Hand-over note: visit to a maker of residual gas analysers

They need an eight-pin electrical feedthrough on a CF40 flange. It carries eight separate circuits from the electronics, in air, to the analyser head inside an ultra-high-vacuum chamber. Volume is 1,000 a year.

**Vacuum side**
- The port is ISO 3669 CF40: flange 69.9 mm across, six M6 bolts on a 58.7 mm circle, copper gasket in a 48.3 mm recess. Their bolts suit a flange 12 to 13 mm thick.
- Everything beyond the sealing face must pass a 35 mm tube.
- The head's connectors need 1.5 mm pins ending 24 to 30 mm beyond the sealing face.

**Air side** (heights from the flange's outer face)
- Their socket exists and won't change. It is 38 mm across, with a 13 mm bore right through its middle and eight equally spaced contacts on a 25.4 mm circle for 1.5 mm pins.
- When home, its lower face is at 20 mm and the contacts grip from 21 to 28 mm. The contacts are open at the top; their mouths are flush with the lower face.
- Fitters push it on blind. It must be centred for the last 15 mm of travel before any contact meets a pin, and they must be able to find the marked circuit by touch.
- Nothing may stand higher than 65 mm, or outside a 40 mm circle, where the spanner goes.

**Duty**
- Each circuit carries up to 800 V DC to earth and 6 A.
- The chamber is baked at 400 °C, many times, with the socket off.
- Helium leak rate below 1 × 10⁻¹⁰ mbar·l/s. They test with 1.5 bar pressing from the air side.
- Fitters lean on whatever stands highest: allow 200 N sideways at its tip. A contact pushes down on its pin with up to 10 N.
- Mass under 500 g, since it is held in one hand while the first bolts go in.

# The design

Heights on the air side are from the flange's outer face.

## What the port and the socket leave open

The port fixes the flange's outline and the socket fixes the pin circle. Neighbouring pins stand 25.4 × sin 22.5° = 9.72 mm apart, so each insulated terminal must fit that pitch and end below 20 mm. I size the insulation for 1,000 V and the conductors for 7 A, which leaves margin over 800 V and 6 A.

## Decisions

**1. Eight separate terminals, not one ceramic disc.** A disc with only 5 mm of surface outside the pins is 37 mm across. Cooling from the braze, a steel flange shrinks about 0.11 mm more on that radius than the ceramic (18.5 mm × 10.5 × 10⁻⁶ × 585 K). On a 7 mm terminal the difference is about 0.02 mm. A disc would also have to carry whatever stands in its middle or be sealed round it, and one leak would scrap all eight circuits. Single terminals can be tested before they go into the flange.

**2. A central post guides the socket.** A shroud round the 38 mm body, with 0.15 mm clearance and a 1 mm wall, is 40.3 mm across and enters the spanner's space. The socket's bore is free, so a 12.7 mm post runs in it with 0.15 mm a side. The post is 57 mm high, with a 1.8 mm lead-in and a 0.3 mm pip on its end. Its full diameter starts at 55.2 mm.

**3. The post is a separate piece, brazed in.** Turning flange and post from one bar makes about 1.7 kg of chips. Instead, a 10.9 mm stem stands 8.5 mm deep in an 11 mm blind seat, so it adds no leak path. At 200 N the stem sees 200 × 57 / 127 mm³ = 90 MPa. Bearing pressure at the mouth of the seat, which holds the stem over 7.9 mm between chamfers, peaks at 6 × 200 × 61 / (10.9 × 7.9²), or about 110 MPa. Annealed 304L yields at about 170 MPa.

**4. A thin sleeve between steel and ceramic.** Ceramic brazed straight into the flange would have to absorb the 0.02 mm. The sleeve is nickel-iron-cobalt sealing alloy (Kovar), which expands nearly as alumina does, with a 0.25 mm wall. About 1.4 mm of that wall is free to bend between the filler at its foot and the ceramic's seal. Its lip flares to 9.2 mm, which leaves 0.5 mm between neighbours, both earthed.

**5. An alumina tube, 7 mm across and 13.5 mm long.** A 6.5 mm spigot goes into the sleeve and a 45° shoulder rests on the lip's bend. About 7.5 mm of glazed surface stays bare between the lip's filler and the cap. A 4 mm well in the lower end lengthens the surface path on the vacuum side.

**6. A cap and a ferrule close the top.** Brazing the pin into the ceramic would mean metallising a 1.7 mm bore. A drawn Kovar cap grips the outside of the ceramic instead, so it compresses the ceramic slightly on cooling. It is 7.84 mm across, which leaves 1.88 mm of air to the next cap and 2.4 mm to the post. The cap's wall is only 0.35 mm, so a turned ferrule gives the pin a brazed land 4.5 mm long.

**7. Molybdenum pins, 1.5 mm, in one piece from air to vacuum.** A pin has 2.1 mΩ and makes 0.10 W at 7 A. Its vacuum end loses heat almost only along the wire and runs about 9 K above the cap (0.078 W × 0.053 m / (2 × 138 W/m·K × 1.77 mm²)). Kovar wire would run hundreds of kelvin hot. Copper leaves the furnace soft: at 60 MPa yield, 1.5 N at the tip of the 13 mm air end bends it. Molybdenum stays stiff at brazing heat.

**8. One pin is longer.** It ends at 35.0 mm and the other seven at 31.3 mm, so a finger finds it.

**9. Clearance inside the flange.** Each pin passes a 4.5 mm hole, with 1.5 mm of vacuum all round.

**10. Two fillers, two furnace runs.** The terminals use AgCu28, which melts at 780 °C. The flange joints use AgCu27In13, which melts from 605 to 710 °C. The second run at 730 °C leaves the first joints solid, and both fillers stand well above the bake.

**11. An earthed collar round the terminals.** The caps are bare and live in use, at up to 800 V, and the 20 mm under the socket would let a finger reach them. A steel collar, 39.8 mm across with a 0.9 mm wall, ends at 19.5 mm and closes that gap to 0.5 mm. It stands 1 mm deep in a groove in the flange and leaves 2.4 mm of air to the caps. Its filler lies inside it, since a fillet outside would enter the spanner's space.

## Making 1,000 flanges and 8,000 terminals

- **Flange, 304L:** turned from bar, then drilled and milled. The gasket wall and the knife edge's flank are turned in one set-up, so they share a centre. The low carbon content suits slow furnace cooling. Two radial grooves let helium reach the gasket in a leak test.
- **Post, 304L:** turned from bar and polished.
- **Collar, 304L:** turned from tube.
- **Sleeve and cap, Kovar:** drawn from strip, since 8,000 a year pays for dies. This asks for one wall thickness, rounded corners and holes pierced after drawing.
- **Insulator, alumina:** pressed, fired, ground where it is brazed, glazed in the middle, and metallised and nickel plated at the ends.
- **Ferrule, Kovar:** turned, drilled and parted from bar.
- **Pins, molybdenum:** stock wire, cut, domed at both ends and nickel plated.

**Braze gaps:** 0.05 mm a side at post, collar, ferrule and pin. The ceramic has 0.07 mm, of which its coats take 0.03 mm. The sleeve has 0.03 mm in its seat, because the flange grows more than the sleeve in the furnace.

**Bought:** filler preforms. Each terminal takes three AgCu28 rings and a foil washer. Each flange takes eight foot rings, one post ring and one collar ring of AgCu27In13.

## Assembly

1. Wash and dry the metal pieces.
2. Stand a sleeve in a graphite jig. Add the insulator, the lip ring, the ring on top of the ceramic, the cap, the foil washer and the ferrule.
3. Pass the pin down until it stands on the jig, which sets its height and holds both ends. Add its ring.
4. Braze in vacuum at about 800 °C, cool slowly and test each terminal with helium.
5. Lay the flange air side up. Place its filler rings, then the post and the collar, then eight tight terminals, with a plate that spaces the pins.
6. Braze at about 730 °C. Test for leaks and insulation, try a socket gauge and cover the knife edge.

## Check against the brief

| Target | Verdict |
|---|---|
| CF40 port, flange 12 to 13 mm thick | Met: 12.5 mm, port sizes as given |
| Passes a 35 mm tube | Met: 26.9 mm across the pins |
| Pins end 24 to 30 mm beyond the sealing face | Met: 27 mm |
| Terminals below the socket at 20 mm | Met: 18.7 mm with the pin's filler; the collar ends at 19.5 mm |
| Eight 1.5 mm pins on a 25.4 mm circle, filling the grip from 21 to 28 mm | Met: full diameter from 18.7 to 30.8 mm |
| Centred 15 mm before contact | Met: 20.2 mm before the long pin |
| Marked circuit found by touch | Met: 3.7 mm taller |
| Height 65 mm, circle 40 mm | Met: 57.3 mm and 39.8 mm |
| 800 V DC | To be tested; smallest gaps from live metal to earth are 2.4 mm in air and 1.5 mm in vacuum |
| 6 A | Met by calculation: about 6 K rise along the pin, small beside the 400 °C bake |
| 200 N sideways | Met by calculation: 90 MPa in the stem, 110 MPa at the seat |
| 10 N on a pin, 1.5 bar | Met by calculation: 16 N in all, 3 MPa in the sleeve's wall; under 40 MPa in the cap's crown, where annealed Kovar yields at about 340 MPa (16 from pressure, at most 6 × 10 × 0.7 / (2π × 2.5 × 0.35²) = 22 from the push) |
| Leak rate, repeated bakes at 400 °C | To be tested |
| Under 500 g | Met: about 427 g (flange 314, post 62, collar 18, terminals 33) |
| 1,000 a year | Not shown yet: the processes are chosen for it, but furnace and press capacity must be worked out and confirmed |

**Weak spots still open**
- The collar guards the caps only while the socket is home. A socket pulled off live opens a gap of up to 14.5 mm before the long pin's contact lets go, so the supply must be off first. That needs an interlock which cuts it before the socket moves; the buyer must say whether the analyser has one.
- The sleeve's free wall is short. A taller sleeve would raise the terminal towards the socket or cost bare ceramic, so bake cycles must prove this joint. Taken as an elastic beam, the wall sees about 3 × 138,000 × 0.25 × 0.014 / 1.4² = 740 MPa in each bake, above Kovar's yield. Its fatigue life must be worked out before release, for a number of bakes that the buyer has to give; if it falls short, the free wall must grow.
- The post is round. The long pin shows the right turning position but does not bar a wrong one. I have to ask the buyer whether the socket's own marked contact can be felt.
- The 1.88 mm between caps limits the voltage between neighbours, so two at opposite polarity must not add up to more than 1,000 V. The brief would allow 800 + 800 = 1,600 V. If the buyer runs neighbours that way, the gap must be rated and tested for it, or widened.
- The vacuum ends are slender: 1 N sideways moves a tip about 0.6 mm (53.3³ / (3 × 320,000 × 0.249)). The side force from the head's connectors is a figure to get from the buyer.

design.py (build123d, millimetres) builds the pieces and their assembly, and ends with product, the parts list, where each made piece names the folder of its shop programs. Its other words: joins: how the copies of a body hold; order: each copy with the way it comes from, and how far; stands: false if it is held, hung or bolted down; mounted: what a wall, door or bench holds; part_of: the larger machine; yearly: how many are made in a year; spec: the ratings, loads, sizes and flows of such a product.

FILE: design.py
"""Eight-pin electrical feedthrough on a CF40 flange: air side up, standing on the vacuum ends of its pins."""
from math import radians, tan

from build123d import *


# Flange: sealing face and bolt holes to ISO 3669 CF40
FLANGE_D, FLANGE_T = 69.9, 12.5
RIM_CHAMFER = 0.7
LOWER_CHAMFER_H, LOWER_CHAMFER_W = 1.5, 0.8
BOLTS, BOLT_CIRCLE, BOLT_HOLE = 6, 58.7, 6.8
HOLE_CHAMFER = 0.3
RECESS_D, RECESS_DEPTH = 48.3, 1.25  # centres the CF40 copper gasket
KNIFE_D, KNIFE_DEPTH = 41.9, 0.65  # knife edge, sunk below the face
KNIFE_FLANK, KNIFE_BACK = 20, 70  # degrees from the face, outside and inside the tip
GROOVE_W, GROOVE_DEPTH, GROOVE_ANGLE = 2, RECESS_DEPTH, 30  # two leak-test grooves, open behind the gasket
PINS, PIN_CIRCLE = 8, 25.4
PIN_HOLE = 4.5  # leaves 1.5 of vacuum round each pin
SEAT_D, SEAT_DEPTH, SEAT_CORNER = 7.2, 3.5, 1  # rounded like the sleeve, so that no gas is trapped under it
POST_SEAT_D, POST_SEAT_DEPTH = 11, 8.5  # blind, so that it adds no leak path
SEAT_CHAMFER = 0.2  # leads piece and filler into each seat

# Braze gaps, a side
GAP = 0.05  # at the post, the collar, the ferrule and the pin
SLEEVE_GAP = 0.03  # in its seat; 0.02 when plated, and under 0.05 in the furnace, where the flange grows more
CERAMIC_GAP = 0.07  # in sleeve and cap; metallising and nickel take 0.03 of it

# Guide post; heights are above the flange's back
POST_D, POST_H = 12.7, 57
STEM_H = 6
STEM_D, STEM_CHAMFER = POST_SEAT_D - 2 * GAP, 0.4  # solid, but for the lathe's centre hole in its end
LEAD_IN, LEAD_ANGLE = 1.8, 20
PIP_D, PIP_H = 1.6, 0.3

# Collar: an earthed guard round the live caps
COLLAR_D, COLLAR_WALL = 39.8, 0.9  # inside the spanner's circle of 40; leaves 2.4 of air to the caps
COLLAR_H, COLLAR_SINK = 19.5, 1  # ends 0.5 under the socket; stands in a groove
COLLAR_CHAMFER = 0.2

# Sleeve: a straight drawn cup with a flared lip
SLEEVE_WALL = 0.25  # thin, to bend between its foot and the ceramic
SLEEVE_R = SEAT_D / 2 - SLEEVE_GAP - SLEEVE_WALL  # inside
LIP_ROOT, LIP_R, LIP_ANGLE = 4, 4.6, 80
LIP_BEND = 2 * SLEEVE_WALL  # on the ceramic's side

# Insulator
CERAMIC_D = 7
CERAMIC_L, CERAMIC_BORE = 13.5, 1.7  # the bore guides the pin
SPIGOT_D, SPIGOT_L, SPIGOT_CHAMFER = 2 * (SLEEVE_R - CERAMIC_GAP), 1.8, 0.15  # brazed in the sleeve
SHOULDER_ANGLE = 45  # rests on the lip's bend, and with the spigot stands the ceramic upright
WELL_D, WELL_DEPTH = 4, 2.5  # at both ends: room for the ferrule above, creepage below
CERAMIC_CHAMFER = 0.3  # across; the cap's step seats on it

# Cap: a drawn cup with a wide skirt on the ceramic, a step and a waist
CAP_WALL = 0.35
SKIRT_R = CERAMIC_D / 2 + CERAMIC_GAP  # inside
WAIST_R = 3.2  # inside
STEP_ANGLE = 30
STEP_RISE = (SKIRT_R - WAIST_R) / tan(radians(STEP_ANGLE))
SKIRT_L, CROWN_H = 2.7, 2.6  # below and above the step

# Ferrule
FERRULE_D, FERRULE_T, FERRULE_CHAMFER = 6.5, 0.8, 0.15
SHANK_D, SHANK_L, SHANK_CHAMFER = 3.2, 3.7, 0.2
CAP_HOLE = SHANK_D + 2 * GAP

# Pins: molybdenum, 2.1 milliohm each; at 7 A the end in the vacuum runs 9 K above the cap
PIN_D, PIN_DOME = 1.5, 0.45
PIN_L, LONG_PIN_L = 70.8, 74.5
PIN_BELOW = 27  # on the vacuum side
LONG_PIN = 2  # its place in the ring
PIN_FIT = PIN_D + 2 * GAP  # the ferrule's bore

# Fillets of silver filler; the filler inside the gaps is left undrawn
FOOT_FILLET_W, FOOT_FILLET_H, FOOT_FILLET_SAG = 0.8, 0.7, 0.15  # low, so that the sleeve's wall above it stays free
LIP_FILLET_H = 4.5
PIN_FILLET = 0.4
CAP_FILLET = 0.5  # on top of the ceramic
COLLAR_FILLET = 0.5  # inside the collar
FOIL_D, FOIL_T = 5.5, 0.08  # washer of filler under the ferrule

# Places
TURN = -22.5  # the line through the first pin and the first bolt hole
BACK_Z = PIN_BELOW + FLANGE_T
BEND_Z = LIP_ROOT - LIP_BEND * tan(radians(LIP_ANGLE / 2))  # where the sleeve's straight bore ends
SHOULDER_Z = BEND_Z + LIP_BEND * tan(radians(SHOULDER_ANGLE / 2)) - CERAMIC_GAP / tan(radians(SHOULDER_ANGLE))
CERAMIC_Z = BACK_Z + SHOULDER_Z - SPIGOT_L
CERAMIC_SINK = (CERAMIC_GAP + CERAMIC_CHAMFER) / tan(radians(STEP_ANGLE))  # how far its top reaches into the cap's step
CAP_Z = CERAMIC_Z + CERAMIC_L - CERAMIC_SINK
FOIL_Z = CAP_Z + CROWN_H
FERRULE_Z = FOIL_Z + FOIL_T

# Half sections, as (radius, z), and the radii at the corners of the drawn cups
KNIFE_H = RECESS_DEPTH - KNIFE_DEPTH
RECESS = [(0, 0), (RECESS_D / 2, 0), (RECESS_D / 2, RECESS_DEPTH),
          (KNIFE_D / 2 + KNIFE_H / tan(radians(KNIFE_FLANK)), RECESS_DEPTH), (KNIFE_D / 2, KNIFE_DEPTH),
          (KNIFE_D / 2 - KNIFE_H / tan(radians(KNIFE_BACK)), RECESS_DEPTH), (0, RECESS_DEPTH)]
CHAMFER_RISE = CERAMIC_CHAMFER / tan(radians(STEP_ANGLE))
SHOULDER_RISE = (CERAMIC_D - SPIGOT_D) / 2 / tan(radians(SHOULDER_ANGLE))
CERAMIC_OUTSIDE = [(SPIGOT_D / 2 - SPIGOT_CHAMFER, 0), (SPIGOT_D / 2, SPIGOT_CHAMFER), (SPIGOT_D / 2, SPIGOT_L),
                   (CERAMIC_D / 2, SPIGOT_L + SHOULDER_RISE), (CERAMIC_D / 2, CERAMIC_L - CHAMFER_RISE),
                   (CERAMIC_D / 2 - CERAMIC_CHAMFER, CERAMIC_L)]
LIP_TOP = LIP_ROOT + (LIP_R - SLEEVE_R) / tan(radians(LIP_ANGLE))
SLEEVE_INSIDE = [(0, SLEEVE_WALL - SEAT_DEPTH), (SLEEVE_R, SLEEVE_WALL - SEAT_DEPTH), (SLEEVE_R, LIP_ROOT), (LIP_R, LIP_TOP)]
SLEEVE_RADII = [SEAT_CORNER - SLEEVE_WALL, LIP_BEND]
CAP_INSIDE = [(0, CAP_WALL - CROWN_H), (WAIST_R, CAP_WALL - CROWN_H), (WAIST_R, -STEP_RISE), (SKIRT_R, 0), (SKIRT_R, SKIRT_L)]
CAP_RADII = [2 * CAP_WALL, 3 * CAP_WALL, CAP_WALL]


def make_flange():
    """Sealing face on z = 0, looking down."""
    with BuildPart() as flange:
        with BuildSketch(Plane.XZ):
            r = FLANGE_D / 2
            Polygon((0, 0), (r - LOWER_CHAMFER_W, 0), (r, LOWER_CHAMFER_H), (r, FLANGE_T - RIM_CHAMFER),
                    (r - RIM_CHAMFER, FLANGE_T), (0, FLANGE_T), align=None)
            Polygon(*RECESS, align=None, mode=Mode.SUBTRACT)
        revolve(axis=Axis.Z)
        for face in Plane.XY.offset(FLANGE_T), Plane.XY.rotated((180, 0, 0)):
            with Locations(face), PolarLocations(BOLT_CIRCLE / 2, BOLTS):
                CounterSinkHole(BOLT_HOLE / 2, BOLT_HOLE / 2 + HOLE_CHAMFER, counter_sink_angle=90)
        with Locations(Plane.XY.rotated((180, 0, 0)).offset(-RECESS_DEPTH)), PolarLocations(PIN_CIRCLE / 2, PINS):
            CounterSinkHole(PIN_HOLE / 2, PIN_HOLE / 2 + HOLE_CHAMFER, counter_sink_angle=90)
        with Locations((0, 0, FLANGE_T)):
            CounterSinkHole(POST_SEAT_D / 2, POST_SEAT_D / 2 + SEAT_CHAMFER, POST_SEAT_DEPTH, 90)
            with PolarLocations(PIN_CIRCLE / 2, PINS):
                CounterSinkHole(SEAT_D / 2, SEAT_D / 2 + SEAT_CHAMFER, SEAT_DEPTH, 90)
        floors = flange.edges().filter_by_position(Axis.Z, FLANGE_T - SEAT_DEPTH - GAP, FLANGE_T - SEAT_DEPTH + GAP)
        fillet(floors.filter_by(GeomType.CIRCLE).group_by(SortBy.RADIUS)[-1], SEAT_CORNER)
        with BuildSketch():
            with PolarLocations((FLANGE_D + RECESS_D) / 4, 2, GROOVE_ANGLE):
                SlotCenterToCenter((FLANGE_D - RECESS_D) / 2, GROOVE_W)
        extrude(amount=GROOVE_DEPTH, mode=Mode.SUBTRACT)
        with BuildSketch(Plane.XY.offset(FLANGE_T)):
            Circle(COLLAR_D / 2 + GAP)
            Circle(COLLAR_D / 2 - COLLAR_WALL - GAP, mode=Mode.SUBTRACT)
        extrude(amount=-COLLAR_SINK, mode=Mode.SUBTRACT)
    return flange.part


def make_post():
    """Centres the socket before its contacts reach the pins. The flange's back is z = 0."""
    r, stem = POST_D / 2, STEM_D / 2
    with BuildPart() as post:
        with BuildSketch(Plane.XZ):
            with BuildLine():
                Polyline((0, POST_H + PIP_H), (0, -POST_SEAT_DEPTH), (stem - STEM_CHAMFER, -POST_SEAT_DEPTH),
                         (stem, STEM_CHAMFER - POST_SEAT_DEPTH), (stem, STEM_H), (r, STEM_H), (r, POST_H - LEAD_IN),
                         (r - LEAD_IN * tan(radians(LEAD_ANGLE)), POST_H), (PIP_D / 2, POST_H))
                TangentArc((0, POST_H + PIP_H), (PIP_D / 2, POST_H), tangent=(1, 0))
            make_face()
        revolve(axis=Axis.Z)
    return post.part


def make_collar():
    """Keeps fingers off the live caps below the socket. The flange's back is z = 0."""
    with BuildPart() as collar:
        with BuildSketch(Plane.XY.offset(-COLLAR_SINK)):
            Circle(COLLAR_D / 2)
            Circle(COLLAR_D / 2 - COLLAR_WALL, mode=Mode.SUBTRACT)
        extrude(amount=COLLAR_SINK + COLLAR_H)
        chamfer(collar.edges().filter_by(GeomType.CIRCLE), COLLAR_CHAMFER)
    return collar.part


def drawn_cup(inside, radii, wall, hole):
    """A cup of even wall on its inside line, with its floor pierced."""
    with BuildPart() as cup:
        with BuildSketch(Plane.XZ):
            with BuildLine():
                FilletPolyline(*inside, radius=radii)
                offset(amount=wall, side=Side.RIGHT)
            make_face()
        revolve(axis=Axis.Z)
        Hole(hole / 2)
    return cup.part


def make_sleeve():
    """Its free wall, between foot fillet and spigot, takes up the flange's greater expansion. The flange's back is z = 0."""
    with BuildPart() as sleeve:
        add(drawn_cup(SLEEVE_INSIDE, SLEEVE_RADII, SLEEVE_WALL, PIN_HOLE))
        Cylinder(LIP_R, 2 * CERAMIC_L, mode=Mode.INTERSECT)  # the trimmed lip
    return sleeve.part


def make_cap():
    """Shuts the top of the ceramic. Mouth up, as it is drawn; its skirt begins at z = 0."""
    return drawn_cup(CAP_INSIDE, CAP_RADII, CAP_WALL, CAP_HOLE)


def make_insulator():
    """Glazed alumina, metallised round each end and on the rim of its top; its lower face and bore stay bare."""
    with BuildPart() as insulator:
        with BuildSketch(Plane.XZ):
            Polygon((0, 0), *CERAMIC_OUTSIDE, (0, CERAMIC_L), align=None)
        revolve(axis=Axis.Z)
        with Locations(Plane.XY.offset(CERAMIC_L), Plane.XY.rotated((180, 0, 0))):
            CounterBoreHole(CERAMIC_BORE / 2, WELL_D / 2, WELL_DEPTH)
    return insulator.part


def make_ferrule():
    """The flat crown on the cap; its shank gives the pin a long brazed land. It bears on z = 0."""
    with BuildPart() as ferrule:
        with BuildSketch():
            Circle(FERRULE_D / 2)
        extrude(amount=FERRULE_T)
        with BuildSketch():
            Circle(SHANK_D / 2)
        extrude(amount=-SHANK_L)
        chamfer(ferrule.edges().filter_by(GeomType.CIRCLE).sort_by(Axis.Z)[-1], FERRULE_CHAMFER)
        chamfer(ferrule.edges().filter_by(GeomType.CIRCLE).sort_by(Axis.Z)[0], SHANK_CHAMFER)
        Hole(PIN_FIT / 2)
    return ferrule.part


def make_pin(length=PIN_L):
    """One wire from air to vacuum, domed at both ends."""
    with BuildPart() as pin:
        with BuildSketch(Plane.XZ):
            with BuildLine():
                low = TangentArc((0, 0), (PIN_D / 2, PIN_DOME), tangent=(1, 0))
                high = TangentArc((0, length), (PIN_D / 2, length - PIN_DOME), tangent=(1, 0))
                Line(low @ 1, high @ 1)
                Line(low @ 0, high @ 0)
            make_face()
        revolve(axis=Axis.Z)
    return pin.part


def make_long_pin():
    """Stands above the other seven, so that the pins can be counted from it."""
    return make_pin(LONG_PIN_L)


def seat_ring(seat_d, gap):
    """Filler ring, drawn as it has flowed round a piece and into the chamfer of its seat."""
    r = seat_d / 2 - gap
    with BuildPart() as ring:
        with BuildSketch(Plane.XZ):
            with BuildLine():
                arc = SagittaArc((r + FOOT_FILLET_W, 0), (r, FOOT_FILLET_H), FOOT_FILLET_SAG)
                Polyline(arc @ 1, (r, -SEAT_CHAMFER - gap), (seat_d / 2 + SEAT_CHAMFER, 0), arc @ 0)
            make_face()
        revolve(axis=Axis.Z)
    return ring.part


def make_foot_ring():
    return seat_ring(SEAT_D, SLEEVE_GAP)


def make_post_ring():
    return seat_ring(POST_SEAT_D, GAP)


def make_collar_ring():
    """Filler ring, drawn as it has flowed inside the collar, clear of the spanner's circle."""
    r = COLLAR_D / 2 - COLLAR_WALL
    with BuildPart() as ring:
        with BuildSketch(Plane.XZ):
            Polygon((r - COLLAR_FILLET, 0), (r, 0), (r, COLLAR_FILLET), align=None)
        revolve(axis=Axis.Z)
    return ring.part


def make_lip_ring():
    """Filler ring, drawn as it has flowed between the sleeve's lip and the ceramic."""
    with BuildPart() as ring:
        with BuildSketch(Plane.XZ):
            Polygon((CERAMIC_D / 2, LIP_ROOT - SLEEVE_WALL / 2), (LIP_R - SLEEVE_WALL, LIP_TOP - SLEEVE_WALL / 2),
                    (CERAMIC_D / 2, LIP_FILLET_H), align=None)
        revolve(axis=Axis.Z)
        add(make_sleeve(), mode=Mode.SUBTRACT)
    return ring.part


def make_cap_ring():
    """Filler ring that lies on the ceramic, centred by the cap's waist, and feeds the skirt from above. Drawn as it has flowed."""
    with BuildPart() as ring:
        with BuildSketch(Plane.XZ):
            Polygon((WAIST_R - CAP_FILLET, 0), (WAIST_R, 0), (WAIST_R, CAP_FILLET), align=None)
        revolve(axis=Axis.Z)
    return ring.part


def make_foil_washer():
    """Filler for the flat joint of ferrule and cap."""
    with BuildPart() as washer:
        with BuildSketch():
            Circle(FOIL_D / 2)
            Circle(CAP_HOLE / 2, mode=Mode.SUBTRACT)
        extrude(amount=FOIL_T)
    return washer.part


def make_pin_ring():
    """Filler ring, drawn as it has flowed between pin and ferrule."""
    with BuildPart() as ring:
        with BuildSketch(Plane.XZ):
            Polygon((PIN_D / 2, 0), (PIN_D / 2 + PIN_FILLET, 0), (PIN_D / 2, PIN_FILLET), align=None)
        revolve(axis=Axis.Z)
    return ring.part


def terminals(z):
    return [Pos(0, 0, z) * place for place in PolarLocations(PIN_CIRCLE / 2, PINS, TURN)]


if __name__ == "__main__":
    sleeve, insulator, cap, ferrule, pin = make_sleeve(), make_insulator(), make_cap(), make_ferrule(), make_pin()
    foot_ring, lip_ring, pin_ring = make_foot_ring(), make_lip_ring(), make_pin_ring()
    cap_ring, foil_washer = make_cap_ring(), make_foil_washer()
    assembly = Compound(children=[
        Location((0, 0, PIN_BELOW), (0, 0, TURN)) * make_flange(),  # Flange-1
        Location((0, 0, BACK_Z)) * make_post(),  # Post-1
        Location((0, 0, BACK_Z)) * make_collar(),  # Collar-1
        *[place * sleeve for place in terminals(BACK_Z)],  # Sleeve
        *[place * insulator for place in terminals(CERAMIC_Z)],  # Insulator
        *[place * Rot(180, 0, 0) * cap for place in terminals(CAP_Z)],  # Cap
        *[place * ferrule for place in terminals(FERRULE_Z)],  # Ferrule
        *[place * pin for k, place in enumerate(terminals(0)) if k != LONG_PIN],  # Pin
        terminals(0)[LONG_PIN] * make_long_pin(),  # Long pin-1
        *[place * foot_ring for place in terminals(BACK_Z)],  # Foot braze ring
        *[place * lip_ring for place in terminals(BACK_Z)],  # Lip braze ring
        *[place * cap_ring for place in terminals(CERAMIC_Z + CERAMIC_L)],  # Cap braze ring
        *[place * foil_washer for place in terminals(FOIL_Z)],  # Braze washer
        *[place * pin_ring for place in terminals(FERRULE_Z + FERRULE_T)],  # Pin braze ring
        Location((0, 0, BACK_Z)) * make_post_ring(),  # Post braze ring-1
        Location((0, 0, BACK_Z)) * make_collar_ring(),  # Collar braze ring-1
    ])


def copies(name, count=PINS):
    return [f"{name}-{k + 1}" for k in range(count)]


def brazed(these, those):
    return [[a, b, "braze"] for a, b in zip(these, those)]


conductors = copies("Pin", PINS - 1)
conductors.insert(LONG_PIN, "Long pin-1")


def terminal(k):
    """Stacked in a graphite jig, which holds the sleeve and both ends of the pin on one axis and sets the pin's height."""
    stack = [f"{name}-{k + 1}" for name in ("Insulator", "Lip braze ring", "Cap braze ring", "Cap", "Braze washer", "Ferrule")]
    return {"group": f"terminal {k + 1}", "steps": [
        {"put": [f"Sleeve-{k + 1}"]},
        *[{"put": [copy], "from": [0, 0, 1], "travel": 80} for copy in (*stack, conductors[k], f"Pin braze ring-{k + 1}")]]}


KOVAR = {"material": "nickel alloy Kovar", "finish": "#3f3a2e nickel"}
MOLYBDENUM = {"material": "molybdenum", "finish": "#7d7566 nickel"}
FIRST_FILLER = {"material": "silver alloy AgCu28", "finish": "#3f3a2e silver"}  # melts at 780 C
SECOND_FILLER = {"material": "silver alloy AgCu27In13", "finish": "#3f3a2e silver"}  # melts from 605 to 710 C

product = {
    "name": "CF40 eight-pin electrical feedthrough",
    "yearly": 1000,
    "pieces": {
        "Flange": {"folder": "flange", "material": "stainless steel 304L", "finish": "stainless"},
        "Post": {"folder": "post", "material": "stainless steel 304L", "finish": "polished stainless"},
        "Collar": {"folder": "collar", "material": "stainless steel 304L", "finish": "stainless"},
        "Sleeve": {"folder": "sleeve", **KOVAR},
        "Insulator": {"folder": "insulator", "material": "ceramic Al2O3", "finish": "white"},
        "Cap": {"folder": "cap", **KOVAR},
        "Ferrule": {"folder": "ferrule", **KOVAR},
        "Pin": {"folder": "pin", **MOLYBDENUM},
        "Long pin": {"folder": "long_pin", **MOLYBDENUM},
        "Braze washer": {"bought": f"braze foil washer AgCu28, {CAP_HOLE:g} x {FOIL_D} x {FOIL_T}", **FIRST_FILLER},
        # Sold and put in as rings of round wire (bore x wire), but drawn as the fillets that they leave
        "Lip braze ring": {"bought": "braze preform ring AgCu28, 7.1 x 0.6", **FIRST_FILLER},
        "Cap braze ring": {"bought": "braze preform ring AgCu28, 4.9 x 0.7", **FIRST_FILLER},
        "Pin braze ring": {"bought": "braze preform ring AgCu28, 1.5 x 0.6", **FIRST_FILLER},
        "Foot braze ring": {"bought": "braze preform ring AgCu27In13, 7.2 x 0.7", **SECOND_FILLER},
        "Post braze ring": {"bought": "braze preform ring AgCu27In13, 11 x 0.9", **SECOND_FILLER},
        "Collar braze ring": {"bought": "braze preform ring AgCu27In13, 36.7 x 0.6", **SECOND_FILLER},
    },
    # Vacuum furnace; the barrier is flange, sleeve, insulator, cap, ferrule, pin
    "joins": [
        ["Post-1", "Flange-1", "braze"],
        ["Collar-1", "Flange-1", "braze"],
        *brazed(copies("Sleeve"), ["Flange-1"] * PINS),
        *brazed(copies("Insulator"), copies("Sleeve")),
        *brazed(copies("Cap"), copies("Insulator")),
        *brazed(copies("Ferrule"), copies("Cap")),
        *brazed(conductors, copies("Ferrule")),
        *brazed(copies("Foot braze ring") * 2, copies("Sleeve") + ["Flange-1"] * PINS),
        *brazed(copies("Lip braze ring") * 2, copies("Sleeve") + copies("Insulator")),
        *brazed(copies("Pin braze ring") * 2, conductors + copies("Ferrule")),
        *brazed(copies("Cap braze ring") * 2, copies("Cap") + copies("Insulator")),
        *brazed(copies("Braze washer") * 2, copies("Cap") + copies("Ferrule")),
        *brazed(["Post braze ring-1"] * 2, ["Post-1", "Flange-1"]),
        *brazed(["Collar braze ring-1"] * 2, ["Collar-1", "Flange-1"]),
    ],
    "order": [
        # First run, 800 C: the terminals alone; each is then tested with helium
        *[terminal(k) for k in range(PINS)],
        # Second run, 730 C, under the first filler's melting point: post, collar and tight terminals, in a plate that spaces the pins
        {"put": ["Flange-1"]},
        {"put": ["Post braze ring-1", "Collar braze ring-1", *copies("Foot braze ring")], "from": [0, 0, 1], "travel": 10},
        {"put": ["Post-1"], "from": [0, 0, 1], "travel": 15},
        {"put": ["Collar-1"], "from": [0, 0, 1], "travel": 80},
        *[{"put": [f"@terminal {k + 1}"], "from": [0, 0, 1], "travel": 100} for k in range(PINS)],
    ],
    "stands": False,
    "mounted": ["Flange-1"],
    "part_of": "residual gas analyser",
    "spec": {
        "size": [FLANGE_D, FLANGE_D, BACK_Z + POST_H + PIP_H],
        "grams": 427,
        "volts": 1000,  # no supply: the DC rating from pin to flange, in air and high vacuum, with 7 A a pin
        "mates": [["Flange-1", f"PCD {BOLT_CIRCLE}"]],  # a CF40 port with its copper gasket and six M6 bolts
        "loads": [{"in": "Cap-1", "bar": 1.5},  # the test pressure; in use the air presses from outside
                  {"on": "Post-1", "newtons": 200, "way": [1, 0, 0], "at": [0, 0, BACK_Z + POST_H]},  # a hand's full force
                  {"on": "Pin-1", "newtons": 10, "way": [0, 0, -1]}],  # a contact pushed on
    },
}
